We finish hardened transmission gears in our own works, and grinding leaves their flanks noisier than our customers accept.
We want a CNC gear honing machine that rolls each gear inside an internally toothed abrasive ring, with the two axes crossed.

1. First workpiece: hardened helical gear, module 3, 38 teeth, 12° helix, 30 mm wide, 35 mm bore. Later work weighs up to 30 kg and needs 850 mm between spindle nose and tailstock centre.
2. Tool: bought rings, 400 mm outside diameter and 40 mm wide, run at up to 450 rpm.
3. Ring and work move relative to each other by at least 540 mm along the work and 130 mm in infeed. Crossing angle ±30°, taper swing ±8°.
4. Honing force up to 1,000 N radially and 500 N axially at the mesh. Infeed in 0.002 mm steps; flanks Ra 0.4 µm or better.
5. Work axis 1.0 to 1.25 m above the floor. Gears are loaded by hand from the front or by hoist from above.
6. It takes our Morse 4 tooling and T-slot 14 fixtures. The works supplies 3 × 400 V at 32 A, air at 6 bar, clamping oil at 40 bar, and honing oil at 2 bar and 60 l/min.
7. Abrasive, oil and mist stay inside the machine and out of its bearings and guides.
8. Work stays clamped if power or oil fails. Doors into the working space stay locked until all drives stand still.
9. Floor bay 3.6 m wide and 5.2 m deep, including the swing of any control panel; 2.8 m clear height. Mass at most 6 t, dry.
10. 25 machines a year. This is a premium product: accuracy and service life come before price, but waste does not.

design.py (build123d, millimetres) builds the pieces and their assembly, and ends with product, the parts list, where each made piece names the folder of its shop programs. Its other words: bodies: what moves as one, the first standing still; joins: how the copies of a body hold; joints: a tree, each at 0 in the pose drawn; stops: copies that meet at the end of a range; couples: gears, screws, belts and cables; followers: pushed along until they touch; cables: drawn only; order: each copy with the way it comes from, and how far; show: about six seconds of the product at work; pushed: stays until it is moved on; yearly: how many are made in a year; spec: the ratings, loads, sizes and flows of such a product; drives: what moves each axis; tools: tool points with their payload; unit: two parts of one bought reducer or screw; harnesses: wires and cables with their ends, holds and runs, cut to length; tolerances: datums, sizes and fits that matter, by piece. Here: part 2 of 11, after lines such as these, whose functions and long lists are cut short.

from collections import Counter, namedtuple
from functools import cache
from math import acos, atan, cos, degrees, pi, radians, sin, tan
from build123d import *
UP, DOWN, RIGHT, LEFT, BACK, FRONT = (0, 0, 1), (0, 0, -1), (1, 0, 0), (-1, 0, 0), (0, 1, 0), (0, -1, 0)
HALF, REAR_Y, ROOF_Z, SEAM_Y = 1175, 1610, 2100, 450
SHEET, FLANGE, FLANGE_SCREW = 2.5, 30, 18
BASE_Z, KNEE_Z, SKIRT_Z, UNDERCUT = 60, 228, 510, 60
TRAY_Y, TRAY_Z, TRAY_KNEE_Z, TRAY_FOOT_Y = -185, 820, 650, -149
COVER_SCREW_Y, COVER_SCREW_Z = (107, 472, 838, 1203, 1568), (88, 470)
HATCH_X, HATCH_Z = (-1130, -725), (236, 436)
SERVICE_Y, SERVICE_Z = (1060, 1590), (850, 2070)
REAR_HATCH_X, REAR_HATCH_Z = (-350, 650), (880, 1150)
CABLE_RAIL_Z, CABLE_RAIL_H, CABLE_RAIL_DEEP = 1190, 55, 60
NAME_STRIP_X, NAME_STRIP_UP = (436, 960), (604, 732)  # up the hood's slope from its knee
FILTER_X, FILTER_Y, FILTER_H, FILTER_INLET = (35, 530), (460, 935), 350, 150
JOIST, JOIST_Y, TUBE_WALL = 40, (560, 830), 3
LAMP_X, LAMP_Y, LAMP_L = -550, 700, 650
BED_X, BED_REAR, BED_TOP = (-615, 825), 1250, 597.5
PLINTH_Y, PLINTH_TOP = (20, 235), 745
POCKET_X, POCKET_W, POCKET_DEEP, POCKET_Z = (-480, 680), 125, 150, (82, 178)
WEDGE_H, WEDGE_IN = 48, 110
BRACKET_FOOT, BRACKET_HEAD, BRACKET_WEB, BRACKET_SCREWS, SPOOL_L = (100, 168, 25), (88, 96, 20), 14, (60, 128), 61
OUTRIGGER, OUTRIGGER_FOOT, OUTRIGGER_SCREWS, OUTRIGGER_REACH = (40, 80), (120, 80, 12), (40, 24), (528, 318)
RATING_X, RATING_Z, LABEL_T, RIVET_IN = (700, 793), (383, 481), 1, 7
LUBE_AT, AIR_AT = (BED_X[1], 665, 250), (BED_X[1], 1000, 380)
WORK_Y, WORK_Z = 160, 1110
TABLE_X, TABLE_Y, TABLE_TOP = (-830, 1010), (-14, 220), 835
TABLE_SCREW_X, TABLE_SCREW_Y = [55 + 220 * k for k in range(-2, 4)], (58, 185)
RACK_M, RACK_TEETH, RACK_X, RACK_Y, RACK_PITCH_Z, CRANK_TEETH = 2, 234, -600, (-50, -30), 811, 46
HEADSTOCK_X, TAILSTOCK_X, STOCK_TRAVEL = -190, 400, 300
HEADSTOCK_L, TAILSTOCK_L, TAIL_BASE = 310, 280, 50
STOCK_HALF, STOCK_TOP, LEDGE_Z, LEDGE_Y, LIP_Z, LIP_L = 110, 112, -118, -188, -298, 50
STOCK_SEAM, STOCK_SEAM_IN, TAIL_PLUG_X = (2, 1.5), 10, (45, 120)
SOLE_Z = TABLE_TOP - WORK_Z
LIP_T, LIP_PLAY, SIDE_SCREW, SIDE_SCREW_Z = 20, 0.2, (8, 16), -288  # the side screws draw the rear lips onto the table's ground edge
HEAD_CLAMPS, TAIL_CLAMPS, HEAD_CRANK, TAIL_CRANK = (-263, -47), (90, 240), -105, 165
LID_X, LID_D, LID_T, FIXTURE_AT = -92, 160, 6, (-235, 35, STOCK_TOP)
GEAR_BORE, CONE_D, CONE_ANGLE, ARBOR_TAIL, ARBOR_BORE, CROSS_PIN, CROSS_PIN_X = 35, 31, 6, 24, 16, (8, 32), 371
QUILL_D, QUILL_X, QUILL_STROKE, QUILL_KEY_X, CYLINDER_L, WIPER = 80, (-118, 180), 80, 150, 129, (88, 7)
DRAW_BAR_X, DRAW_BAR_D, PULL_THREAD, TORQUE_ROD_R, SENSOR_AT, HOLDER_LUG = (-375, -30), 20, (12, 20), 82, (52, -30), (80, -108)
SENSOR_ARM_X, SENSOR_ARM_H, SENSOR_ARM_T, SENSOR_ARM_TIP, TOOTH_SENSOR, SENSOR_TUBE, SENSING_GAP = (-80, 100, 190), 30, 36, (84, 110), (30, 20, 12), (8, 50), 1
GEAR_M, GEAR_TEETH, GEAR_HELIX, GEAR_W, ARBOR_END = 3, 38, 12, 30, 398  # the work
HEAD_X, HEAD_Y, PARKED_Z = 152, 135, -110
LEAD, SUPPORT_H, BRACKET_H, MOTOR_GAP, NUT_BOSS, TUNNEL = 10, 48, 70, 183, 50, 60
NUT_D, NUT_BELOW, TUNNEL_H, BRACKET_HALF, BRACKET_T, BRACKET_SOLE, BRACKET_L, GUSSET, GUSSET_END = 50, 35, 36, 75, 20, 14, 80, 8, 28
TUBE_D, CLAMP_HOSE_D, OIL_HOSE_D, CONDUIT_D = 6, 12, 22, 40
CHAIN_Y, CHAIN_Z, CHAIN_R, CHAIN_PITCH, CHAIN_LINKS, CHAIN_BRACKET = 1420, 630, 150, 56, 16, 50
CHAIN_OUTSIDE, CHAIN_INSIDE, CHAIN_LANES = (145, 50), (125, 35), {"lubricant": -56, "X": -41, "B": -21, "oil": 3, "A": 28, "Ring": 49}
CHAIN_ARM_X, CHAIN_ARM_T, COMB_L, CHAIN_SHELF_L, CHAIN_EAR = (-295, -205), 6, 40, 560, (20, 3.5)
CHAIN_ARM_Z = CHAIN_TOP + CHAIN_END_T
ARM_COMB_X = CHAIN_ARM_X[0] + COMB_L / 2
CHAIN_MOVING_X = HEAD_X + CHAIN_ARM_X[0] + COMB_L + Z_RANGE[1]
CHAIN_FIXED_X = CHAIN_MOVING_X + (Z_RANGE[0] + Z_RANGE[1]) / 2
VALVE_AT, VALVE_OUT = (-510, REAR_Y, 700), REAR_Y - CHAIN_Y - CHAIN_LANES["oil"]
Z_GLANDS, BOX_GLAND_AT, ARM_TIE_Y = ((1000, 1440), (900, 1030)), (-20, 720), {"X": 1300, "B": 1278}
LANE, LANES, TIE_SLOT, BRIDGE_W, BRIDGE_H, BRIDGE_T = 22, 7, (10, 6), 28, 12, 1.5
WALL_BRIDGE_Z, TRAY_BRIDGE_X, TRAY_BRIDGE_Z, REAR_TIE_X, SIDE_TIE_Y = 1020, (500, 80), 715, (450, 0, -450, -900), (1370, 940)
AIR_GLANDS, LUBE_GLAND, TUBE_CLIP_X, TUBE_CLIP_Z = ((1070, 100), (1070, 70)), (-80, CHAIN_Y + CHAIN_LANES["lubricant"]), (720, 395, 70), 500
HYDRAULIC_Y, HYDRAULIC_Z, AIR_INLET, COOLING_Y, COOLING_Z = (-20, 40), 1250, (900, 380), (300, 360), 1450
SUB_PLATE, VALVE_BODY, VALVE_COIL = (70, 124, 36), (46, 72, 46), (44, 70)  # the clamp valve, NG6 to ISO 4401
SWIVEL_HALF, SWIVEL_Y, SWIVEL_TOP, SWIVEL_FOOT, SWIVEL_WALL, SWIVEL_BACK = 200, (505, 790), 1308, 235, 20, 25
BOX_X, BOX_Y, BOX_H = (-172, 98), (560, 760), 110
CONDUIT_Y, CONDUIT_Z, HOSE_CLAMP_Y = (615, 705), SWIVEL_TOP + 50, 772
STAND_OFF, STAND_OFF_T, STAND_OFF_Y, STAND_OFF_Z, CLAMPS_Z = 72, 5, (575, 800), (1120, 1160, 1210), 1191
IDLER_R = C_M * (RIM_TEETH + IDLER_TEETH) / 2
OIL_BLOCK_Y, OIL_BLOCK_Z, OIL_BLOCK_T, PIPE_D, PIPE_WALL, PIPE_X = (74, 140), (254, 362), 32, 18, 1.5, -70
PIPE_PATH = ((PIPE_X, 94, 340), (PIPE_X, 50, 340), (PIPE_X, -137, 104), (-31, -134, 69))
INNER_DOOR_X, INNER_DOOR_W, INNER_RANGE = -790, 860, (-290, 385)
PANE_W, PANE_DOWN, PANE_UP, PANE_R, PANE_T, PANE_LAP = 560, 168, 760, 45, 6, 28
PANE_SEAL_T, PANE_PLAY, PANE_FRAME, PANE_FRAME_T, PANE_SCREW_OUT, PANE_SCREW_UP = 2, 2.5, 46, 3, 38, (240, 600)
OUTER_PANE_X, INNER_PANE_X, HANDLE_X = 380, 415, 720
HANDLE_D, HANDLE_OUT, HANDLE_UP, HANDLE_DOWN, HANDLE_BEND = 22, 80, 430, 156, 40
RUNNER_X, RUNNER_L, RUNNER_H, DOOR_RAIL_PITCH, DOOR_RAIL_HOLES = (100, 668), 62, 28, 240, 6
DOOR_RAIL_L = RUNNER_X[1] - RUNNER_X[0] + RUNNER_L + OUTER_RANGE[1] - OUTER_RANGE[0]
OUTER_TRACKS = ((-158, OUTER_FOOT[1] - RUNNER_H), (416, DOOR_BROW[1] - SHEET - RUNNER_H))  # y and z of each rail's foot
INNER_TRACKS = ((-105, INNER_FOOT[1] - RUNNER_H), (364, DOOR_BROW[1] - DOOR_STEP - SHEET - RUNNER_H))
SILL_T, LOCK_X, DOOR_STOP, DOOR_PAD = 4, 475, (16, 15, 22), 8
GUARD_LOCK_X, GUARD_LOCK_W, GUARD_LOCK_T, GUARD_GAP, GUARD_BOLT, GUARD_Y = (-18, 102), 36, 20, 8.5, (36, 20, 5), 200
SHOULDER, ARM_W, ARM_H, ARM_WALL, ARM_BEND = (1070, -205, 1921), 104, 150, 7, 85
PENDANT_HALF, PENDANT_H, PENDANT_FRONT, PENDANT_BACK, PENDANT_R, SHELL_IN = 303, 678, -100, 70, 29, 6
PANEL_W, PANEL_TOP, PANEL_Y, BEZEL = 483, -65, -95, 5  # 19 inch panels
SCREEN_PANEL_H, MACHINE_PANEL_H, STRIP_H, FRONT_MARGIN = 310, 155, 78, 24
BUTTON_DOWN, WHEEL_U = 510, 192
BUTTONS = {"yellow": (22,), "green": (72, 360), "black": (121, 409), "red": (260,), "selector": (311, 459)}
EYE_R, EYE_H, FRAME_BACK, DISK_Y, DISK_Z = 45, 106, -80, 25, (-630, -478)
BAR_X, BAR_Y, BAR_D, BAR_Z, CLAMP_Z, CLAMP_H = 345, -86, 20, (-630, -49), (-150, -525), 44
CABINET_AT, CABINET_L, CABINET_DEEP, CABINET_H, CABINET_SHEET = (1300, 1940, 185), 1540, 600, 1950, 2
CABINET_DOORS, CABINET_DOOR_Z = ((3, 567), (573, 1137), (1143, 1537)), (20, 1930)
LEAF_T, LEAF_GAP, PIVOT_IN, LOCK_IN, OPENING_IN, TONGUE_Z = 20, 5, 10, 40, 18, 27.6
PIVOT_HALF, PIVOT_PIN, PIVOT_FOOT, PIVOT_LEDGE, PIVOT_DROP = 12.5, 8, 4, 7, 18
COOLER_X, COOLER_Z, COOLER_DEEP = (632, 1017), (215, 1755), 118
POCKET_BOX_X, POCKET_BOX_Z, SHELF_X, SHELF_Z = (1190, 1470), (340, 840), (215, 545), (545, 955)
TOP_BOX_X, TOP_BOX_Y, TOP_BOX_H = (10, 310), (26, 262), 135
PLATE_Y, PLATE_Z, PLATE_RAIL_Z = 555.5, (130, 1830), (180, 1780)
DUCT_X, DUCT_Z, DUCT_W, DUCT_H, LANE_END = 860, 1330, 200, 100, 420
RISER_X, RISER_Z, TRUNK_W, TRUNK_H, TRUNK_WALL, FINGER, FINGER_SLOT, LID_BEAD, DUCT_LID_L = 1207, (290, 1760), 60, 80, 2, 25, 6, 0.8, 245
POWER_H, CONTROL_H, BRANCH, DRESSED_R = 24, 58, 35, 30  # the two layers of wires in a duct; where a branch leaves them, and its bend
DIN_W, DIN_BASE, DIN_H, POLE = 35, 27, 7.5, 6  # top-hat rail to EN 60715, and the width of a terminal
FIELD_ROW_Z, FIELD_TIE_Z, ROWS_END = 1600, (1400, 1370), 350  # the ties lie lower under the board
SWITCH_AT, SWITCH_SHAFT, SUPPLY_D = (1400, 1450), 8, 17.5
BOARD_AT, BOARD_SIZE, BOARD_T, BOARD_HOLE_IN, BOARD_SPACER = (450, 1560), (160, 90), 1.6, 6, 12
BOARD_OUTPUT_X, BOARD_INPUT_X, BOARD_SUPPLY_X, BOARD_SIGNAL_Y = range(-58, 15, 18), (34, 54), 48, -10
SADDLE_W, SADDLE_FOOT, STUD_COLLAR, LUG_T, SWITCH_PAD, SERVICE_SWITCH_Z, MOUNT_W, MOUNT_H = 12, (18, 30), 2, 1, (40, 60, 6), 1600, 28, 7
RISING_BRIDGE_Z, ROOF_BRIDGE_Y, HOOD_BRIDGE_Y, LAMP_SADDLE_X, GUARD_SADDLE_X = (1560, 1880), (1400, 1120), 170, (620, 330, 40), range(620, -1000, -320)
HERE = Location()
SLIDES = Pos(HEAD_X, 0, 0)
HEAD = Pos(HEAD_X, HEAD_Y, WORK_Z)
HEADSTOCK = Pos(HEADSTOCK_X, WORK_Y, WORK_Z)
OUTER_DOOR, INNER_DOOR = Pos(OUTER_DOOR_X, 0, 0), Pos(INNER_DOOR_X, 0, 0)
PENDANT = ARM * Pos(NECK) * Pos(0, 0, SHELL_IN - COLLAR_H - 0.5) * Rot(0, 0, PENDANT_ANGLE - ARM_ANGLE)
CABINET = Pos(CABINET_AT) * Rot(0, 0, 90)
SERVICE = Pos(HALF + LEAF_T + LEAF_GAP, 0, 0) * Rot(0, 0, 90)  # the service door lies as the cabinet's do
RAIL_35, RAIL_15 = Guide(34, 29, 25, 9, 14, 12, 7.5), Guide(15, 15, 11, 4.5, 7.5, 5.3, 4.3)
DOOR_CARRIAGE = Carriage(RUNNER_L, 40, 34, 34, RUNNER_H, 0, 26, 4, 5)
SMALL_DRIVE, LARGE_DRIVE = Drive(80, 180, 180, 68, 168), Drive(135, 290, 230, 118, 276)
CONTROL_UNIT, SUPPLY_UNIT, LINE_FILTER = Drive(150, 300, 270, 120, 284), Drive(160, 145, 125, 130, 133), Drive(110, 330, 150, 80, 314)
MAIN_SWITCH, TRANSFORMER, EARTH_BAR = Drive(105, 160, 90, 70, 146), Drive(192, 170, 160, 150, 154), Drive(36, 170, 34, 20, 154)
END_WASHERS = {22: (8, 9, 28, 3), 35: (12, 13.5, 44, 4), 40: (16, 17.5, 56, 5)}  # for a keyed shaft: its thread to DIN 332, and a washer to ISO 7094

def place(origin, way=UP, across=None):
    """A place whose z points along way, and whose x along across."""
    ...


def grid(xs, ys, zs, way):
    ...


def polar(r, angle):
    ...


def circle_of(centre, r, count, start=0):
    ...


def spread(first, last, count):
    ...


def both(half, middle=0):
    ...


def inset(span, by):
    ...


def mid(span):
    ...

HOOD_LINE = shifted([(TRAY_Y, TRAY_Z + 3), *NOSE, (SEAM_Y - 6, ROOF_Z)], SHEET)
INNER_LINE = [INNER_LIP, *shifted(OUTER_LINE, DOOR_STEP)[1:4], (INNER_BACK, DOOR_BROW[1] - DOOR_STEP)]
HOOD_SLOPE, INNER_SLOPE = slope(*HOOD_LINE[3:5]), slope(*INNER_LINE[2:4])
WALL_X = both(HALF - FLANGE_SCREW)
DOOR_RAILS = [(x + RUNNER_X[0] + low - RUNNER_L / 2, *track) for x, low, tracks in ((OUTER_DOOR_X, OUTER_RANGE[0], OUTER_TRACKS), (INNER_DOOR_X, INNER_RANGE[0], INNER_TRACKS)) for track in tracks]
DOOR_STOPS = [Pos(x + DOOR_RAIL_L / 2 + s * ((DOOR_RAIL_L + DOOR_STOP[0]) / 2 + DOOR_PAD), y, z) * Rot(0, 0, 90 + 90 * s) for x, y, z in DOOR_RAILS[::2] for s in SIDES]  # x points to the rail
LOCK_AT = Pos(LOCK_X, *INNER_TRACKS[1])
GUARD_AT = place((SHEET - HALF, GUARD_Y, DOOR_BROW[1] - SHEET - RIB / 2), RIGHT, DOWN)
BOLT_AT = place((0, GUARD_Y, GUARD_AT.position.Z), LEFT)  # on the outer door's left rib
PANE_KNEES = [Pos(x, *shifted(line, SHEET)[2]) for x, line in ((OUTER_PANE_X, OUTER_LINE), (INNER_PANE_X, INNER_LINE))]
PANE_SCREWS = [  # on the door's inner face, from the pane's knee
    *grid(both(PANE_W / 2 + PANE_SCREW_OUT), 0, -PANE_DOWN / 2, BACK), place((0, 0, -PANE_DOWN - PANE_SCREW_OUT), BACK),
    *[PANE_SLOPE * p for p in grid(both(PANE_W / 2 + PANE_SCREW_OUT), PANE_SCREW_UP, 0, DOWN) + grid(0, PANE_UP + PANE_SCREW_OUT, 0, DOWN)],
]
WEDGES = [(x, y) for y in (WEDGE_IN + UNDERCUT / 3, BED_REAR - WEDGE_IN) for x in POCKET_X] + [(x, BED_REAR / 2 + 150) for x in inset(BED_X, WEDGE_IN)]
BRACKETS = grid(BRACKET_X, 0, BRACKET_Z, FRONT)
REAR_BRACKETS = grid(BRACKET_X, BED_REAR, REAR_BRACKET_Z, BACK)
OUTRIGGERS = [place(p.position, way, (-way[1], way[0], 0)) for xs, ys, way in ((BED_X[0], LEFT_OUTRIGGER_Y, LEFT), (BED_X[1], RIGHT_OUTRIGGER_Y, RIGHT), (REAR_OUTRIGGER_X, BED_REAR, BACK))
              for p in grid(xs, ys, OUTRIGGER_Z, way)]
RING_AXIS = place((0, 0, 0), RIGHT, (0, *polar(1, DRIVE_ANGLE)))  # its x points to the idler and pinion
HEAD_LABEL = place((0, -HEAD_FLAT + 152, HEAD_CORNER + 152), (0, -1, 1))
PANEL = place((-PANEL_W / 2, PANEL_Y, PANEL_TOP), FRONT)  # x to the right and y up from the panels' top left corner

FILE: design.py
STRIP_V = (SCREEN_PANEL_H + MACHINE_PANEL_H, SCREEN_PANEL_H + MACHINE_PANEL_H + STRIP_H)
BUTTON_ROW = [u for row in BUTTONS.values() for u in row]
BAR_CLAMPS = [Pos(0, 0, z) * Rot(0, flip, 0) for flip in (0, 180) for z in CLAMP_Z]
Leaf = namedtuple("Leaf", "xs zs side")  # a hinged door: its pivots stand at the low (-1) or high (1) end of xs
CABINET_LEAVES = [Leaf(xs, CABINET_DOOR_Z, side) for xs, side in zip(CABINET_DOORS, (-1, 1, 1))]
SERVICE_LEAF = Leaf(SERVICE_Y, SERVICE_Z, 1)
LEAVES = [*((CABINET, leaf) for leaf in CABINET_LEAVES), (SERVICE, SERVICE_LEAF)]
PLATES = [inset(xs, 34) for xs in CABINET_DOORS]
GEAR_ON_PLATES = {  # what is screwed to the mounting plates, by its tag in the circuit
    "Feed drive": (SMALL_DRIVE, {f"U{k}": (x, 1050) for k, x in enumerate(spread(700, 1012, 4), 1)}),
    "Spindle drive": (LARGE_DRIVE, {"U6": (750, 1500), "U5": (960, 1500)}),
    "Control unit": (CONTROL_UNIT, {"CNC": (440, 990)}),
    "Power supply": (SUPPLY_UNIT, {"G1": (990, 290)}),
    "Transformer": (TRANSFORMER, {"T1": (760, 290)}),
    "Line filter": (LINE_FILTER, {"Z1": (1440, 575)}),
    "Main switch": (MAIN_SWITCH, {"Q1": SWITCH_AT}),
    "Earth bar": (EARTH_BAR, {"PE": (1330, 1630)}),
}
FITTINGS = {  # on the cabinet's doors: door, span along it, height, depth
    "Supply indicator": (0, (150, 250), (1420, 1575), 42), "Service socket": (0, (95, 205), (810, 960), 22), "Laptop shelf": (0, SHELF_X, SHELF_Z, 40),
    "Cooler": (1, COOLER_X, COOLER_Z, COOLER_DEEP), "Drawing box": (2, POCKET_BOX_X, POCKET_BOX_Z, 85), "Switch handle": (2, both(50, SWITCH_AT[0]), both(50, SWITCH_AT[1]), 55),
}
SOCKET_Y, SOCKET_Z = (60, 240), (1595, 1775)
PIVOT_HOLES = grid(both(6.5), PIVOT_FOOT, -12, FRONT)


def pivot_x(leaf):
    return leaf.xs[leaf.side > 0] - leaf.side * PIVOT_IN


def pivots(leaf):
    """The pivot with the stop, then the plain one."""
    low, high = Pos(pivot_x(leaf), PIVOT_IN, leaf.zs[0]), Pos(pivot_x(leaf), PIVOT_IN, leaf.zs[1] + 0.5) * Rot(0, 180, 0)
    return (high, low) if leaf.side > 0 else (low, high)


def latch(leaf):
    """The lock's place: z points into the door, x toward the frame that its tongue holds."""
    return place((leaf.xs[leaf.side < 0] + leaf.side * LOCK_IN, 0, mid(leaf.zs) + 40), BACK, (-leaf.side, 0, 0))


def crank(stock_x, x):
    """A stock's pinion, turned so that a tooth stands in the rack's nearest gap."""
    pitch = pi * RACK_M
    turned = (pitch / 2 - (stock_x + x - RACK_X) % pitch) / (RACK_M * CRANK_TEETH / 2)
    return place((x, LEDGE_Y, RACK_PITCH_Z + RACK_M * CRANK_TEETH / 2 - WORK_Z), FRONT, (sin(turned), 0, -cos(turned)))


HEAD_PINION, TAIL_PINION = crank(HEADSTOCK_X, HEAD_CRANK), crank(TAILSTOCK_X, TAIL_CRANK)
TAIL_PLUGS, TAIL_LEVER = grid(TAIL_PLUG_X, -STOCK_HALF, 68, FRONT), place((65, -STOCK_HALF, 0), FRONT)
GEAR_X, GEAR_R = both(GEAR_W / 2, HEAD_X - HEADSTOCK_X), GEAR_M * GEAR_TEETH / 2 / cos(radians(GEAR_HELIX))
CONE_END = GEAR_X[0] + (CONE_D - ARBOR_TAIL) / 2 / tan(radians(CONE_ANGLE))
TOOTH_SENSOR_AT = place((mid(GEAR_X), GEAR_R + GEAR_M + SENSING_GAP + TOOTH_SENSOR[2], 0), FRONT)
LID = Pos(LID_X, 0, STOCK_TOP)
IDLER_AXIS = RING_AXIS * Pos(IDLER_R, 0, 0)
LIPS_Y = TABLE_Y[0] - WORK_Y - LIP_PLAY, TABLE_Y[1] - WORK_Y
CHAIN = Pos(CHAIN_FIXED_X, CHAIN_Y, CHAIN_Z)
CHAIN_END = Pos(CHAIN_MOVING_X - HEAD_X, CHAIN_Y, CHAIN_ARM_Z)
VALVE = place(VALVE_AT, FRONT, RIGHT)
VALVE_OUTLET = VALVE * place((30, 0, VALVE_OUT), RIGHT)
OIL_PORT = Pos(PIPE_X, PIPE_PATH[0][1] + 24, OIL_BLOCK_Z[1])
TRAY_GLANDS = [Pos(x, y, BED_TOP + SHEET) for x, y in (*AIR_GLANDS, LUBE_GLAND)]
CABLE_GLANDS = [Pos(x, y, BED_TOP + SHEET) for x, y in Z_GLANDS]
BOX_GLANDS = [place((BOX_GLAND_AT[0], BOX_Y[1], CONDUIT_Z), BACK), place((BOX_X[1], BOX_GLAND_AT[1], CONDUIT_Z), RIGHT)]  # for the A and the ring motor
WALL_Y = REAR_Y - 2 * SHEET
# A tie's place lies on the sheet, with x along its cable.
DUCT_BRIDGES = [place((DUCT_X, y, DUCT_Z - DUCT_H / 2 + TUBE_WALL), UP, FRONT) for y in inset((REAR_Y - 20, CABINET_AT[1]), 22)[::-1]]
BRIDGES = {  # what each is welded to, and where: first the way down to the motors, then the way under the roof
    **{name: ("Cable duct", p) for name, p in zip(("duct in", "duct out"), DUCT_BRIDGES)},
    "wall": ("Rear wall", place((DUCT_X, WALL_Y, WALL_BRIDGE_Z), FRONT, DOWN)),
    **{f"tray {k}": ("Tray", place((x, REAR_Y - SHEET, TRAY_BRIDGE_Z), FRONT, LEFT)) for k, x in enumerate(TRAY_BRIDGE_X, 1)},
    **{name: ("Cable duct", p * place((0, 0, DUCT_H - 2 * TUBE_WALL), DOWN)) for name, p in zip(("upper in", "upper out"), DUCT_BRIDGES)},
    **{f"rise {k}": ("Rear wall", place((DUCT_X, WALL_Y, z), FRONT, UP)) for k, z in enumerate(RISING_BRIDGE_Z, 1)},
    **{f"roof {k}": ("Roof", place((DUCT_X, y, ROOF_Z), DOWN, FRONT)) for k, y in enumerate(ROOF_BRIDGE_Y, 1)},
    **{f"joist {k}": (f"Roof joist-{k}", place((DUCT_X, y, ROOF_Z - JOIST), DOWN, FRONT)) for k, y in zip((2, 1), JOIST_Y[::-1])},
    "hood": ("Hood", place((DUCT_X, HOOD_BRIDGE_Y, HOOD_LINE[-1][1] - SHEET), DOWN, FRONT)),
}
REAR_TROUGH, SIDE_TROUGH = Pos(0, WALL_Y, CABLE_RAIL_Z), Pos(SHEET - HALF, (SEAM_Y + REAR_Y) / 2 - 5, CABLE_RAIL_Z) * Rot(0, 0, 90)
REAR_TIES = [place((x, WALL_Y - CABLE_RAIL_DEEP / 2, CABLE_RAIL_Z + SHEET), UP, LEFT) for x in REAR_TIE_X]
SIDE_TIES = [place((SHEET - HALF + CABLE_RAIL_DEEP / 2, y, CABLE_RAIL_Z + SHEET), UP, FRONT) for y in SIDE_TIE_Y]
ARM_TIES = {axis: Pos(ARM_COMB_X, y, CHAIN_ARM_Z + CHAIN_ARM_T) for axis, y in ARM_TIE_Y.items()}
BULKHEADS = [place((AIR_INLET[0], REAR_Y, AIR_INLET[1]), FRONT), *grid(SHEET - HALF, COOLING_Y, COOLING_Z, RIGHT)]
CLAMP_VALVE = Pos(SHEET - HALF, mid(HYDRAULIC_Y), HYDRAULIC_Z)
CLAMP_PORTS = [CLAMP_VALVE.inverse() * p for x, way in ((SUB_PLATE[0], RIGHT), (0, LEFT)) for p in grid(SHEET - HALF + x, HYDRAULIC_Y, HYDRAULIC_Z, way)]  # A and B; P and T, through the wall
TUBE_CLIPS = [place((x, BED_REAR, TUBE_CLIP_Z), BACK) for x in TUBE_CLIP_X]
SWIVEL_CLIP = place((SWIVEL_HALF, SWIVEL_Y[0] + 45, SWIVEL_TOP - 60), RIGHT, UP)
PUMP_OUTLET = place((55, 70, 170), BACK)
AIR_PORTS = [place((27, 47, 0), BACK), *grid((16, 38), -47, 0, FRONT)]  # in, and two out
CYLINDER_HALF = 37.75
CYLINDER_PORTS = grid(inset((TAILSTOCK_L, TAILSTOCK_L + CYLINDER_L), 14), CYLINDER_HALF, 0, BACK)
DISTRIBUTOR_PORTS = grid((-450, -480), -42, 0, FRONT)
CONDUIT_GLANDS = grid(BOX_X[0], CONDUIT_Y, CONDUIT_Z, LEFT)
Clamp = namedtuple("Clamp", "bore wide high screws grip")
CONDUIT_CLAMP, HOSE_CLAMP = Clamp(CONDUIT_D, 72, 56, 56, 35), Clamp(OIL_HOSE_D, 50, 36, 35, 30)
CONDUIT_CLAMPS, HOSE_CLAMPS = grid(-SWIVEL_HALF - STAND_OFF, CONDUIT_Y, CLAMPS_Z, LEFT), grid(-SWIVEL_HALF - STAND_OFF, HOSE_CLAMP_Y, CLAMPS_Z, LEFT)
Label = namedtuple("Label", "w h place frame host body")
LABELS = {
    "Rating plate": Label(RATING_X[1] - RATING_X[0], RATING_Z[1] - RATING_Z[0], place((mid(RATING_X), 0, mid(RATING_Z)), FRONT), HERE, "Bed", "frame"),
    "Swivel label": Label(110, 80, place((-SWIVEL_HALF, SWIVEL_Y[0] + 70, SWIVEL_TOP - 80), LEFT, UP), SLIDES, "Swivel housing", "swivel"),
    "Head label": Label(92, 130, HEAD_LABEL, HEAD, "Head housing", "head"),
    "Stock label": Label(75, 78, place((-62, -STOCK_HALF, -50), FRONT), HEADSTOCK, "Headstock", "headstock"),
}


def pattern(centres, across, along):
    """Four places round each centre, or two where a pitch is nought."""
    return [c * Pos(x, y) for c in centres for x in sorted({*both(across / 2)}) for y in sorted({*both(along / 2)})]


def under(frame, z):
    """The place at z whose screws go in from below."""
    return frame * place((0, 0, z), DOWN)


def nut_screws(drive, seat):
    return [under(drive, seat - 12) * Pos(*polar(32.5, a)) for a in (0, 45, 135, 180, 225, 315)]


def support_screws(drive, zs):
    return [drive * p for p in grid(both(42.5), 70 - SUPPORT_H, zs, BACK)]


def bracket_screws(drive):
    return [drive * p for p in grid(both(50), BRACKET_SOLE - BRACKET_H, (-MOTOR_GAP + 38, -MOTOR_GAP + 64), BACK)]


def flange_screws(frame, unit):
    return circle_of(under(frame, -unit.flange), unit.circle / 2, 4, 45)


def end_screw(frame, unit):
    """Its washer holds a hub, 1 longer than the shaft, against the shaft's shoulder."""
    d, _, _, thick = END_WASHERS[unit.shaft]
    return CAP, d, int(2.5 * d), thick + 1, [frame * Pos(0, 0, unit.shaft_l + 1 + thick)]


def clamp_screws(clamp, places):
    return [p * Pos(x, 0, clamp.grip) for p in places for x in both(clamp.screws / 2)]


def rail_holes(count, pitch, middle):
    return spread(*both((count - 1) * pitch / 2, middle), count)


def duct_holes(length):
    return spread(*both(length / 2 - 40), 2 + int(length // 600))


def fitting_screws(name):
    _, xs, zs, _ = FITTINGS[name]
    return grid(inset(xs, 18), CABINET_SHEET, inset(zs, 18), BACK)[::1 if xs[1] - xs[0] > 200 else 3]  # the small ones have two


def gear_holes(name):
    """Light units hang on two screws, at opposite corners."""
    unit = GEAR_ON_PLATES[name][0]
    return pattern([Pos(0, 0, 4)], unit.across, unit.upright)[::1 if name in ("Spindle drive", "Control unit", "Transformer", "Line filter") else 3]


def gear_screws(name):
    return [place((x, PLATE_Y, z), FRONT) * hole for x, z in GEAR_ON_PLATES[name][1].values() for hole in gear_holes(name)]


def plate_ties(name, number):
    """A drive's two cables meet at the first tie; those that lie under the duct rise through the last."""
    unit, spots = GEAR_ON_PLATES[name]
    x, z = list(spots.values())[number - 1]
    lane = z - unit.upright / 2 - 140 - LANE * number
    level = grid([x - 230] * (x - 250 > PLATES[1][0]) + [LANE_END], PLATE_Y, lane, FRONT)
    return [p * Rot(0, 0, 180) for p in level] + [place((LANE_END - 140 - LANE * number, PLATE_Y, z - 100), FRONT, UP)] * (lane < DUCT_Z - CABINET_AT[2])


FIELD_TIES = {name: place((x, PLATE_Y, FIELD_TIE_Z[x > ROWS_END]), FRONT, DOWN) for name, x in {
    "filter": 135, "pendant": 180, "guards": 225, "control": 275, "lamp": 360, "lock": 400, "services": 440, "sensor": 500}.items()}
PLATE_TIES = [p for name in ("Feed drive", "Spindle drive") for k in range(len(GEAR_ON_PLATES[name][1])) for p in plate_ties(name, k + 1)] + list(FIELD_TIES.values())


# ---------------------------------------------------------------- the circuit

PLATE = place((0, PLATE_Y, 0), FRONT)  # x along the cabinet, y up, z out of the mounting plates
ON_PLATE = CABINET * PLATE
BOARD = PLATE * Pos(*BOARD_AT, BOARD_SPACER)
BOARD_HOLES = pattern([HERE], *[size - 2 * BOARD_HOLE_IN for size in BOARD_SIZE])
SUPPLY_GLAND = Pos(SWITCH_AT[0], PLATE_Y - 55, CABINET_H)
BOLT_PAD = place((HALF + LEAF_GAP + LEAF_T - CABINET_SHEET, SERVICE_Y[0] + 52, SERVICE_SWITCH_Z), LEFT, UP)  # inside the service door
SERVICE_BOLT = BOLT_PAD * Pos(0, 0, SWITCH_PAD[2])
SERVICE_LOCK = SERVICE_BOLT * place((0, 0, GUARD_GAP + GUARD_LOCK_T), DOWN)
SENSOR_CLIPS = [place((x, STOCK_HALF, LEDGE_Z + 16), BACK, LEFT) for x in (-30, -190)]
ARM_CLIPS = [place((x, y, -SENSOR_ARM_H / 2), DOWN, LEFT) for x, y in ((180, SENSOR_ARM_TIP[0] + 6), (50, STOCK_HALF + 12))]

Module = namedtuple("Module", "w h deep nose shoulder poles pitch")
THREE_POLE, TWO_POLE = Module(54, 85, 75, 45, 51, 3, 18), Module(36, 85, 75, 45, 51, 2, 18)
MODULES = {
    **dict.fromkeys(("Breaker C25", "Breaker C16", "Breaker C10", "Breaker C6"), THREE_POLE), "Breaker D6": TWO_POLE, "Socket breaker": TWO_POLE,
    "Contactor": Module(45, 85, 104, 51, 75, 3, 12), "Safety controller": Module(45, 100, 122, 80, 102, 0, 0), "Circuit protector": Module(45, 90, 116, 60, 90, 0, 0),
    **{f"Terminal block {n}": Module(n * POLE, 48, 49, 22, 39, n, POLE) for n in (3, 4, 7)}, "End clamp": Module(8, 46, 35, 30, 25, 0, 0),
}
Row = namedtuple("Row", "x z rail modules")
FIELD_POLES = (4, 3, 3, 4, 3, 7, 4, 4, 4, 7)  # of the terminal blocks X1 to X10
ROWS = [
    Row(40, FIELD_ROW_Z, 330, {**{f"X{k}": f"Terminal block {n}" for k, n in enumerate(FIELD_POLES, 1)}, "S1": "Safety controller"}),
    Row(1040, FIELD_ROW_Z, 50, {"X11": "Terminal block 3"}),
    Row(640, 555, 400, {"F1": "Breaker C25", "F2": "Breaker C16", "F3": "Breaker C6", "F4": "Breaker C6", "F5": "Breaker D6", "F6": "Breaker D6", "F7": "Socket breaker", "F11": "Circuit protector"}),
    Row(1260, 1175, 200, {"F8": "Breaker C16", "F9": "Breaker C16", "F10": "Breaker C10"}),
    Row(1260, 945, 200, {"K1": "Contactor", "K2": "Contactor", "K3": "Contactor"}),
]
COMBS = {"W1": ("Long busbar", "F1", 14), "W2": ("Short busbar", "F8", 9)}  # the first breaker that each feeds, and its pins
COMB_T, COMB_FEED = 6, 18

# A port's place is the middle of its mouth, with z the way out and x along its row.
Port = namedtuple("Port", "by place poles pitch", defaults=(1, 0))
ROUND_SOCKETS, SOCKET_OUT = {"M12": 12, "M23": 23}, 12


def screw_port(spot, poles, pitch):
    return Port("ferrule", spot, poles, pitch)

def plug_port(spot, poles, pitch=5.08):
    return Port(f"pluggable {pitch} {poles}", spot, poles, pitch)


def edge_of(unit, side, x, h):
    """A place on the top (1) or the bottom (-1) of a unit that stands on a mounting plate."""
    return place((x, side * (unit.h / 2 if isinstance(unit, Module) else unit.upright / 2 - 7), h), (0, side, 0))


def terminal_height(unit):
    return round(0.6 * unit.shoulder)


def drive_ports(unit):
    """24 V, the safe stop and the drive bus pass from front to front."""
    return {name: port for side, x in (("left", -20), ("right", 20)) for name, port in (
        (f"24V {side}", plug_port(Pos(x, 30, unit.deep), 2)), (f"safe {side}", plug_port(Pos(x, 60, unit.deep), 4, 3.81)), (f"bus {side}", Port("RJ45", Pos(x, -30, unit.deep))))}


def panel_back(u, v, z):
    return place((u, -v, z), DOWN)


def in_door(name, poles, x=None, z=None):
    _, xs, zs, _ = FITTINGS[name]
    return {"in": screw_port(place((x or mid(xs), 0, z or mid(zs)), BACK), poles, POLE)}


PORTS = {name: {port: screw_port(edge_of(unit, side, 0, terminal_height(unit)), unit.poles, unit.pitch) for port, side in (("in", 1), ("out", -1)) if unit.poles} for name, unit in MODULES.items()}
PORTS["Contactor"]["coil"] = screw_port(edge_of(MODULES["Contactor"], 1, 0, 64), 4, 9)  # A1, A2 and the mirror contact
PORTS |= {
    "Safety controller": {name: plug_port(edge_of(MODULES["Safety controller"], 1, x, CONTROL_H) * Rot(0, 0, 90), poles, 3.81) for name, x, poles in (("doors", -15, 8), ("stop", 0, 12), ("out", 15, 12))}
    | {name: plug_port(edge_of(MODULES["Safety controller"], -1, x, h) * Rot(0, 0, 90), poles, 3.81) for name, x, h, poles in (("outer", -15, 45, 2), ("service", -15, 75, 2), ("air", 0, 60, 4), ("clamp", 15, 80, 3), ("release", 15, 45, 2))},
    "Circuit protector": {"in": screw_port(edge_of(MODULES["Circuit protector"], -1, 0, CONTROL_H), 2, 10), "out": plug_port(edge_of(MODULES["Circuit protector"], 1, 0, 50) * Rot(0, 0, 90), 12)},
    **{name: {"in": screw_port(place((0, COMB_FEED, 0), BACK), 3, THREE_POLE.pitch)} for name, *_ in COMBS.values()},
    "Feed drive": {**drive_ports(SMALL_DRIVE), "in": screw_port(edge_of(SMALL_DRIVE, 1, 20, 130), 4, 7.62), "out": screw_port(edge_of(SMALL_DRIVE, 1, -20, 130), 4, 7.62)},
    "Spindle drive": {**drive_ports(LARGE_DRIVE), "in": screw_port(edge_of(LARGE_DRIVE, 1, 25, 35), 4, 10), "24V": plug_port(edge_of(LARGE_DRIVE, 1, -40, CONTROL_H), 2), "brake": screw_port(edge_of(LARGE_DRIVE, 1, -30, 160), 3, 8),
                      "safe": plug_port(edge_of(LARGE_DRIVE, 1, -15, CONTROL_H), 4, 3.81), "link": screw_port(Pos(0, 100, LARGE_DRIVE.deep), 2, 10)},
    "Control unit": {"in": plug_port(edge_of(CONTROL_UNIT, 1, -45, 90), 7), "signals": plug_port(edge_of(CONTROL_UNIT, 1, 45, 200), 8, 3.81),
                     "bus right": Port("RJ45", Pos(45, 30, CONTROL_UNIT.deep)), "panel": Port("RJ45", place((-CONTROL_UNIT.w / 2, 110, 200), LEFT)), "probe": plug_port(place((-CONTROL_UNIT.w / 2, 60, 200), LEFT), 3, 3.81)},
    "Power supply": {"in": screw_port(edge_of(SUPPLY_UNIT, 1, -40, 35), 4, 8), "out": screw_port(edge_of(SUPPLY_UNIT, 1, 60, CONTROL_H), 2, 8), "zero": screw_port(edge_of(SUPPLY_UNIT, 1, 25, 35), 1, 8)},
    "Transformer": {"in": screw_port(edge_of(TRANSFORMER, 1, -55, 35), 3, 10), "out": screw_port(edge_of(TRANSFORMER, 1, 55, 35), 5, 10)},
    "Line filter": {"in": screw_port(edge_of(LINE_FILTER, -1, 0, 40), 4, 14), "out": screw_port(edge_of(LINE_FILTER, 1, 0, 40), 3, 14)},
    "Main switch": {name: screw_port(edge_of(MAIN_SWITCH, side, 0, 40), 3, 25) for name, side in (("in", 1), ("out", -1))},
    "Earth bar": {"out": screw_port(place((-EARTH_BAR.w / 2, 0, POWER_H), LEFT), 16, 7), "in": screw_port(edge_of(EARTH_BAR, 1, 9, POWER_H), 1, 12), "frame": screw_port(edge_of(EARTH_BAR, 1, -9, POWER_H), 1, 12)},
    "Interface board": {"J1": Port("board", place((BOARD_SUPPLY_X, BOARD_SIZE[1] / 2, 6), BACK), 2, 5.08)},
    "Socket panel": {"in": screw_port(place((0, mid(SOCKET_Y), mid(SOCKET_Z)), RIGHT), 4, POLE)},
    "Service socket": in_door("Service socket", 3), "Supply indicator": in_door("Supply indicator", 2), "Cooler": in_door("Cooler", 3, COOLER_X[1] - 70, COOLER_Z[1] - 260),
    "Brake resistor": {"in": Port("lead", place((mid(TOP_BOX_X), mid(TOP_BOX_Y), CABINET_H - SOCKET_OUT), DOWN))},
    "Mist filter": {"in": Port("M23 6", place((FILTER_X[1] - 80, mid(FILTER_Y), ROOF_Z + SHEET - SOCKET_OUT), DOWN))},
    "Work lamp": {"in": Port("M12 4", place((LAMP_L / 2 + SOCKET_OUT, 0, -37), RIGHT))},
    "Door lock": {name: Port("M12 4", place((x, -20 - SOCKET_OUT, 21), FRONT)) for name, x in (("contacts", 125), ("magnet", 155))},
    "Guard lock": {name: Port("lead", place((GUARD_LOCK_X[1], y, GUARD_LOCK_T / 2), RIGHT)) for name, y in (("contacts", -8), ("magnet", 8))},
    "Lubrication pump": {name: Port("M12 4", place((x, 70 + SOCKET_OUT, 228), BACK)) for name, x in (("in", 55), ("level", 85))},
    "Air service unit": {name: Port("M12 4", place((50 + SOCKET_OUT, y, z), RIGHT)) for name, y, z in (("in", 0, 0), ("dump", 30, 50))},
    "Oil valve": {"in": Port("M12 4", place((0, 48, VALVE_OUT - 21 - SOCKET_OUT), DOWN))},
    "Clamp valve": {"in": Port("M12 4", place((SUB_PLATE[0] / 2, VALVE_BODY[1] / 2 + VALVE_COIL[1] + SOCKET_OUT, SUB_PLATE[2] / 2 + VALVE_BODY[2] + 10), BACK))},
    "Gap sensor": {"out": Port("lead", Pos(0, 0, 70))},
    "Tooth sensor": {"out": Port("lead", place((-TOOTH_SENSOR[0] / 2 - SENSOR_TUBE[1], 0, TOOTH_SENSOR[2] / 2), LEFT))},
    "Distributor": {"out": Port("M12 4", place((-470, 42 + SOCKET_OUT - 1, 0), BACK))},
    "Screen panel": {"data": Port("RJ45", panel_back(350, 250, -55)), "in": plug_port(panel_back(100, 265, -55), 6, 3.81), "disk": Port("USB-A", panel_back(170, 265, -55))},
    "Machine panel": {"in": plug_port(panel_back(270, 380, -50), 7), "out": plug_port(panel_back(100, 355, -50), 6, 3.81),
                      "wheel": plug_port(panel_back(WHEEL_U + 30, 430, -50), 6, 3.81), "buttons": plug_port(panel_back(425, 400, -50), 16, 3.81)},
    "Hand wheel case": {"in": screw_port(panel_back(0, -12, -33 - BEZEL), 6, 4)},
    "Disk drive": {"in": Port("USB-B", place((SHELL_IN - PENDANT_HALF + 130, DISK_Y, DISK_Z[1] - 45), RIGHT))},
    "Button": {"in": screw_port(panel_back(0, 0, -48), 2, 8)},
}

Device = namedtuple("Device", "piece place")  # the copies of a piece are numbered in the order of their tags


def on_rail(number, row):
    """A row's modules side by side, between two end clamps."""
    modules = {f"left{number}": "End clamp", **row.modules, f"right{number}": "End clamp"}
    widths = [MODULES[piece].w for piece in modules.values()]
    start = row.x + (row.rail - sum(widths)) / 2
    return {tag: Device(piece, ON_PLATE * Pos(start + sum(widths[:k]) + widths[k] / 2, row.z)) for k, (tag, piece) in enumerate(modules.items())}


DEVICES = {
    **{tag: Device(piece, ON_PLATE * Pos(spot)) for piece, (_, spots) in GEAR_ON_PLATES.items() for tag, spot in spots.items()},
    **{tag: device for k, row in enumerate(ROWS) for tag, device in on_rail(k, row).items()},
    "A1": Device("Interface board", CABINET * BOARD),
    **{tag: Device(piece, CABINET) for tag, piece in {"XS1": "Socket panel", "XS2": "Service socket", "P1": "Supply indicator", "E1": "Cooler", "R1": "Brake resistor"}.items()},
    "E2": Device("Mist filter", HERE), "E3": Device("Work lamp", Pos(LAMP_X, LAMP_Y, ROOF_Z)), "M7": Device("Lubrication pump", Pos(LUBE_AT)),
    "Y1": Device("Air service unit", Pos(AIR_AT)), "Y2": Device("Oil valve", VALVE), "Y3": Device("Clamp valve", CLAMP_VALVE),
    "B1": Device("Door lock", LOCK_AT), "B2": Device("Guard lock", GUARD_AT), "B3": Device("Guard lock", SERVICE_LOCK), "B4": Device("Gap sensor", HEADSTOCK * Pos(*SENSOR_AT, SOLE_Z + 7)),
    "B5": Device("Tooth sensor", HEADSTOCK * TOOTH_SENSOR_AT), "B6": Device("Distributor", HEADSTOCK),
    "A2": Device("Screen panel", PENDANT * PANEL), "A3": Device("Machine panel", PENDANT * PANEL), "A4": Device("Hand wheel case", PENDANT * PANEL * Pos(WHEEL_U, 5 - BUTTON_DOWN)), "A5": Device("Disk drive", PENDANT),
}
DEVICES |= {tag: Device(piece, DEVICES[breaker].place * Pos(0, THREE_POLE.h / 2, terminal_height(THREE_POLE))) for tag, (piece, breaker, _) in COMBS.items()}

# The wires in the ducts: nets, the two ports, the wire and its amps. A port's poles are taken in the order of these lines.
Wires = namedtuple("Wires", "nets start end wire amps")


def phases(net, start, end, mm2, amps):
    return [Wires(f"{net}L1 {net}L2 {net}L3", start, end, f"{mm2} mm2 black", amps)]


def earth(end, mm2):
    return [Wires("PE", "PE out", end, f"{mm2} mm2 green-yellow", 0)]


def feeder(net, start, end, mm2, amps):
    return phases(net, start, end, mm2, amps) + earth(end, mm2)


def low_voltage(net, start, end, mm2, amps):
    return [Wires(net, start, end, f"{mm2} mm2 blue", amps), Wires("GND", start, end, f"{mm2} mm2 white", amps)]


def signals(nets, start, end):
    return [Wires(nets, start, end, "0.75 mm2 blue", 0.1)]


def channels(name):
    return f"{name}11 {name}12 {name}21 {name}22"


SAFE_STOP = "STO1 STO2 GND STILL"  # two channels that enable the drives; any drive that turns pulls STILL low
POWER_WIRES = sum([
    phases(1, "Q1 out", "W1 in", 10, 22), phases(2, "F1 out", "Z1 in", 6, 16), earth("Z1 in", 6), phases(3, "Z1 out", "K1 in", 6, 16), phases(4, "K1 out", "K2 in", 6, 16), phases(5, "K2 out", "W2 in", 6, 16),
    feeder(6, "F8 out", "U5 in", 2.5, 8), feeder(7, "F9 out", "U6 in", 2.5, 8), feeder(8, "F10 out", "U4 in", 1.5, 6),
    feeder(9, "F2 out", "X1 in", 2.5, 4), feeder(10, "F3 out", "G1 in", 1.5, 1), earth("G1 zero", 4), phases(11, "F4 out", "K3 in", 1.5, 0.7), feeder(12, "K3 out", "X4 in", 1.5, 0.7),
    [Wires("13L1 13L2", "F5 out", "T1 in", "1.5 mm2 black", 4)], earth("T1 in", 1.5),
    *[[Wires("L", "T1 out", f"{fuse} in", "1.5 mm2 red", amps), Wires("N", "T1 out", f"{fuse} in", "1.5 mm2 blue", amps),
       Wires(f"{net}L", f"{fuse} out", block_, "1.5 mm2 red", amps), Wires(f"{net}N", f"{fuse} out", block_, "1.5 mm2 blue", amps), *earth(block_, 1.5)] for net, fuse, block_, amps in ((14, "F6", "X11 in", 3.5), (15, "F7", "X2 in", 2))],
    earth("T1 out", 1.5), earth("X5 in", 6), earth("X5 in", 6), low_voltage("24V", "G1 out", "F11 in", 4, 12),
], [])
CONTROL_WIRES = sum([
    *[low_voltage(net, "F11 out", end, 1, amps) for net, end, amps in (
        ("+24V", "A1 J1", 3), ("24V_DRIVES", "U6 24V", 3.6), ("24V_CNC", "X10 in", 2.5), ("24V_PANEL", "X6 in", 2), ("24V_SAFETY", "S1 out", 1.7), ("24V_METER", "X3 in", 0.1))],
    signals(channels("STOP"), "S1 stop", "X6 in"), signals(channels("LOCK"), "S1 stop", "X7 in"), signals(channels("OUTER"), "S1 doors", "X8 in"), signals(channels("SERVICE"), "S1 doors", "X9 in"),
    low_voltage("K1", "S1 out", "K1 coil", 0.75, 0.25), low_voltage("K2", "S1 out", "K2 coil", 0.75, 0.25), low_voltage("K3", "X10 in", "K3 coil", 0.75, 0.25),
    signals("BACK1", "S1 out", "K1 coil"), signals("BACK2", "K1 coil", "K2 coil"), signals("BACK3", "K2 coil", "S1 out"), signals("READY RESET RELEASE_ON", "S1 out", "X10 in"),
    signals(SAFE_STOP, "S1 stop", "U6 safe"),
    [Wires("PE", "PE low", "X6 in", "1 mm2 green-yellow", 0)],
], [])
PORTS["Earth bar"]["low"] = screw_port(place((-EARTH_BAR.w / 2, -64, POWER_H), LEFT), 1, 7)

BESIDE_RISER = (RISER_X + TRUNK_W / 2 + 6, PLATES[2][1])
TRUNKS = {  # the level wiring ducts: height and span
    "Control duct": (1730, PLATES[0]), "Drive duct": (1730, PLATES[1]), "Breaker duct": (670, PLATES[1]), "Supply duct": (440, PLATES[1]),
    "Switch duct": (1290, BESIDE_RISER), "Feeder duct": (1060, BESIDE_RISER), "Contactor duct": (830, BESIDE_RISER), "Filter duct": (320, BESIDE_RISER),
}
WIRING_DUCTS = {**{name: (Pos(mid(xs), z), xs[1] - xs[0]) for name, (z, xs) in TRUNKS.items()}, "Riser duct": (Pos(RISER_X, mid(RISER_Z)) * Rot(0, 0, 90), RISER_Z[1] - RISER_Z[0])}
DUCT_KINDS = {name: name for name in WIRING_DUCTS} | {"Breaker duct": "Drive duct", "Contactor duct": "Feeder duct", "Filter duct": "Switch duct"}  # these are cut and opened alike
Tap = namedtuple("Tap", "level side x z h wide")


def port_of(name):
    tag, port = name.split(" ", 1)
    return PORTS[DEVICES[tag].piece][port]


def mouth_of(name):
    return DEVICES[name.split()[0]].place * port_of(name).place


def tap(name):
    """Where a port lies on the plates, and the level at which its wires leave the riser."""
    mouth, port = Plane(ON_PLATE.inverse() * mouth_of(name)), port_of(name)
    (x, z, h), up = (round(v, 3) for v in mouth.origin), round(mouth.z_dir.Y)
    level = next((at for at, xs in TRUNKS.values() if xs[0] < x < xs[1] and 0 < (at - z) * up < 130), z + 85 * up)
    return Tap(level, 1 if x > RISER_X else -1, x, z, h, max(port.poles * port.pitch * (abs(mouth.x_dir.Z) < 0.5), 30))


def ports_in(wires):
    return list(dict.fromkeys(name for w in wires for name in (w.start, w.end)))


def in_cabinet(at, way, along):
    return CABINET * place(at, way, along)


CEILING_Z = CABINET_H - CABINET_SHEET
SADDLES = {  # what each is welded to, and where
    **{f"lamp {k}": ("Roof joist-2", place((x, JOIST_Y[1], ROOF_Z - JOIST), DOWN, LEFT)) for k, x in enumerate(LAMP_SADDLE_X, 1)},
    **{f"guard {k}": ("Roof joist-1", place((x, JOIST_Y[0], ROOF_Z - JOIST), DOWN, LEFT)) for k, x in enumerate(GUARD_SADDLE_X, 1)},
    "guard wall": ("Left front wall", place((SHEET - HALF, GUARD_Y + 110, ROOF_Z - 240), RIGHT, FRONT)),
    "clamp valve": ("Left front wall", place((SHEET - HALF, SEAM_Y - 130, HYDRAULIC_Z + 60), RIGHT, FRONT)),
    "filter": ("Roof", place((DUCT_X - 220, mid(FILTER_Y) + 250, ROOF_Z), DOWN, (-1, -1, 0))),
    "service": ("Right side wall", place((HALF - SHEET, SERVICE_Y[0] - 30, SERVICE_SWITCH_Z + 190), LEFT, DOWN)),
    "shoulder": ("Hood", place((SHOULDER[0], HOOD_BRIDGE_Y, HOOD_LINE[-1][1] - SHEET), DOWN, FRONT)),
    "valve": ("Tray", place((VALVE_AT[0] + 250, REAR_Y - SHEET, VALVE_AT[2]), FRONT, LEFT)),
    "pump": ("Tray", place((1070, 1150, BED_TOP), DOWN, FRONT)),
    "outlet": ("Cabinet shell", in_cabinet((CABINET_SHEET, 320, 1520), RIGHT, FRONT)),
    "side": ("Cabinet shell", in_cabinet((CABINET_SHEET, 400, 1400), RIGHT, FRONT)),
    "hinge": ("Cabinet shell", in_cabinet((CABINET_SHEET, 200, 1330), RIGHT, (0, -1, -1))),
    "control door": ("Control door", in_cabinet((150, CABINET_SHEET, 1180), BACK, RIGHT)),
    **{f"resistor {k}": ("Cabinet roof", in_cabinet((x, y, CEILING_Z), DOWN, (2, 1, 0))) for k, x, y in ((1, 400, 200), (2, 700, 330))},
    "cooler": ("Cabinet roof", in_cabinet((980, 240, CEILING_Z), DOWN, FRONT)),
    "drive door": ("Drive door", in_cabinet((920, CABINET_SHEET, 1770), BACK, (-1, 0, -2))),
}
CABINET_DOOR_NAMES = ("Control door", "Drive door", "Mains door")
STUDS = {  # earthing studs; x is the way in which the wire leaves
    "cabinet": ("Cabinet roof", in_cabinet((1320, 380, CEILING_Z), DOWN, BACK)),
    "tray stud": ("Tray", place((DUCT_X + 130, REAR_Y - SHEET, TRAY_BRIDGE_Z - 20), FRONT, UP)),
    "wall stud": ("Rear wall", place((DUCT_X + 220, WALL_Y, WALL_BRIDGE_Z - 120), FRONT, LEFT)),
    **{name: stud for door, leaf in zip(CABINET_DOOR_NAMES, CABINET_LEAVES) for name, stud in (
        (f"over {door}", ("Cabinet roof", in_cabinet((pivot_x(leaf) - 60 * leaf.side, 200, CEILING_Z), DOWN, FRONT))),
        (door, (door, in_cabinet((pivot_x(leaf) - 85 * leaf.side, CABINET_SHEET, 1780), BACK, UP))))},
}
SERVICES_GLAND = Pos(1090, 1400, BED_TOP + SHEET)


# ---------------------------------------------------------------- screws
# A place is the middle of the face under the head, with z away from the work. grip: what the screw passes; sink: its counterbore;
# clinch: the thickness of the sheet beyond the grip, where a self-clinching nut has the thread.

Screws = namedtuple("Screws", "standard d length grip places frame body sink clinch", defaults=(HERE, "frame", 0, 0))
CAP, BUTTON = "ISO4762", "ISO7380"
SCREWS = {
    "Wedge screw": Screws(CAP, 12, 50, POCKET_Z[0] - WEDGE_H, [place((x, y, POCKET_Z[0])) for x, y in WEDGES]),
    "Bracket screw": Screws(CAP, 16, 50, BRACKET_FOOT[2], pattern([p * Pos(0, 0, BRACKET_FOOT[2]) for p in BRACKETS + REAR_BRACKETS], *BRACKET_SCREWS)),
    "Outrigger screw": Screws(CAP, 10, 30, OUTRIGGER_FOOT[2], [p * Pos(x, OUTRIGGER_SCREWS[1], OUTRIGGER_FOOT[2]) for p in OUTRIGGERS for x in both(OUTRIGGER_SCREWS[0])]),
    "Tray screw": Screws(CAP, 6, 16, SHEET, grid((-580, -100, 340, 800), (9, 262, 1150), BED_TOP + SHEET, UP)),
    "Base side screw": Screws(BUTTON, 5, 6, SHEET, grid(WALL_X, spread(120, 1500, 4), SKIRT_Z - SHEET, DOWN)),
    "Base back screw": Screws(BUTTON, 5, 6, SHEET, grid(WALL_X, REAR_Y + SHEET, spread(100, 470, 3), BACK)),
    "Cover screw": Screws(BUTTON, 6, 10, SHEET, grid(HALF + SHEET, COVER_SCREW_Y, COVER_SCREW_Z, RIGHT), clinch=SHEET),
    "Hatch screw": Screws(BUTTON, 6, 10, SHEET, grid(inset(HATCH_X, 12), -SHEET, inset(HATCH_Z, 12), FRONT), clinch=SHEET),
    "Wall screw": Screws(BUTTON, 6, 10, SHEET, grid(WALL_X, (-60, 170, 400, 520, 1030, 1540), TRAY_Z + SHEET, UP), clinch=SHEET),
    "Seam screw": Screws(BUTTON, 5, 6, SHEET, grid(WALL_X, SEAM_Y + SHEET, spread(900, 1950, 4), BACK)),
    "Rear wall screw": Screws(BUTTON, 5, 6, SHEET, grid(WALL_X, REAR_Y, spread(900, 2020, 4), BACK)),
    "Rear hatch screw": Screws(BUTTON, 6, 10, SHEET, grid(spread(*inset(REAR_HATCH_X, 12), 3), REAR_Y, inset(REAR_HATCH_Z, 12), BACK), clinch=SHEET),
    "Roof screw": Screws(BUTTON, 5, 6, SHEET, grid(WALL_X, (500, 1030, 1560), ROOF_Z + SHEET, UP) + grid((-600, 0, 600), REAR_Y - FLANGE_SCREW - SHEET, ROOF_Z + SHEET, UP)),
    "Filter screw": Screws(CAP, 8, 20, SHEET, grid(inset(FILTER_X, 40), inset(FILTER_Y, 45), ROOF_Z, DOWN)),
    "Lamp screw": Screws(BUTTON, 5, 12, 4, grid(both(LAMP_L / 2 + 12, LAMP_X), LAMP_Y, ROOF_Z - 4, DOWN)),
    "Strip screw": Screws(BUTTON, 4, 6, 1, [HOOD_SLOPE.location * p for p in grid(inset(NAME_STRIP_X, 10), inset(NAME_STRIP_UP, 20), 1, UP)]),
    "Door rail screw": Screws(CAP, 4, 16, RAIL_15.height - RAIL_15.sink, [p for x, y, z in DOOR_RAILS for p in grid(rail_holes(DOOR_RAIL_HOLES, DOOR_RAIL_PITCH, x + DOOR_RAIL_L / 2), y, z + RAIL_15.height - RAIL_15.sink, UP)]),
    "Door stop screw": Screws(CAP, 5, 16, 11, [p * Pos(0, 0, 11) for p in DOOR_STOPS], sink=DOOR_STOP[2] - 11),
    "Outer runner screw": Screws(BUTTON, 4, 6, SHEET, pattern([p for y, z in OUTER_TRACKS for p in grid(RUNNER_X, y, z + RUNNER_H + SHEET, UP)], DOOR_CARRIAGE.along, DOOR_CARRIAGE.across), OUTER_DOOR, "outer door"),
    "Inner runner screw": Screws(BUTTON, 4, 6, SHEET, pattern([p for y, z in INNER_TRACKS for p in grid(RUNNER_X, y, z + RUNNER_H + SHEET, UP)], DOOR_CARRIAGE.along, DOOR_CARRIAGE.across), INNER_DOOR, "inner door"),
    "Handle screw": Screws(CAP, 6, 16, SHEET, [under(INNER_SLOPE.location * Pos(HANDLE_X, HANDLE_UP), -SHEET), place((HANDLE_X, INNER_LINE[2][0] + SHEET, INNER_LINE[2][1] - HANDLE_DOWN), BACK)], INNER_DOOR, "inner door"),
    "Tongue screw": Screws(BUTTON, 4, 10, SHEET, grid((INNER_DOOR_W - 32, INNER_DOOR_W - 12), INNER_TRACKS[1][0], INNER_LINE[-1][1], UP), INNER_DOOR, "inner door"),
    "Door lock screw": Screws(CAP, 5, 16, SILL_T, pattern([under(LOCK_AT * Pos(110, 0), -SILL_T)], 130, 0)),
    "Guard lock screw": Screws(BUTTON, 5, 12, SHEET, [under(GUARD_AT * Pos(x, 0), -SHEET) for x in (18, 88)]),
    "Guard bolt screw": Screws(BUTTON, 4, 10, GUARD_BOLT[2], [BOLT_AT * Pos(x, 0, GUARD_BOLT[2]) for x in both(12)], OUTER_DOOR, "outer door"),
    **{f"{name} pane screw": Screws(BUTTON, 6, 10, PANE_FRAME_T, [knee * p * Pos(0, 0, PANE_SEAL_T + PANE_T + PANE_FRAME_T) for p in PANE_SCREWS], door, f"{name.lower()} door")
       for name, door, knee in zip(("Outer", "Inner"), (OUTER_DOOR, INNER_DOOR), PANE_KNEES)},
    "Lubricator screw": Screws(CAP, 6, 16, 4, grid(LUBE_AT[0] + 4, both(98.5, LUBE_AT[1]), LUBE_AT[2] + 160, RIGHT)),
    "Air unit screw": Screws(CAP, 5, 16, 4, grid(AIR_AT[0] + 4, AIR_AT[1], both(32, AIR_AT[2]), RIGHT)),
    "Clamp valve screw": Screws(CAP, 6, 16, SHEET, [CLAMP_VALVE * p for p in grid(-SHEET, both(SUB_PLATE[1] / 2 - 8), 0, LEFT)]),
    "Clip screw": Screws(BUTTON, 5, 12, 3, [p * Pos(0, 11, 3) for p in TUBE_CLIPS]),
    "Chain screw": Screws(BUTTON, 6, 10, CHAIN_EAR[1], [CHAIN * Pos(CHAIN_BRACKET / 2, y, CHAIN_EAR[1]) for y in both((CHAIN_OUTSIDE[0] + CHAIN_EAR[0]) / 2)], clinch=SHEET),
    "Table screw": Screws(CAP, 12, 80, 58, grid(TABLE_SCREW_X, TABLE_SCREW_Y, PLINTH_TOP + 58, UP), sink=40),
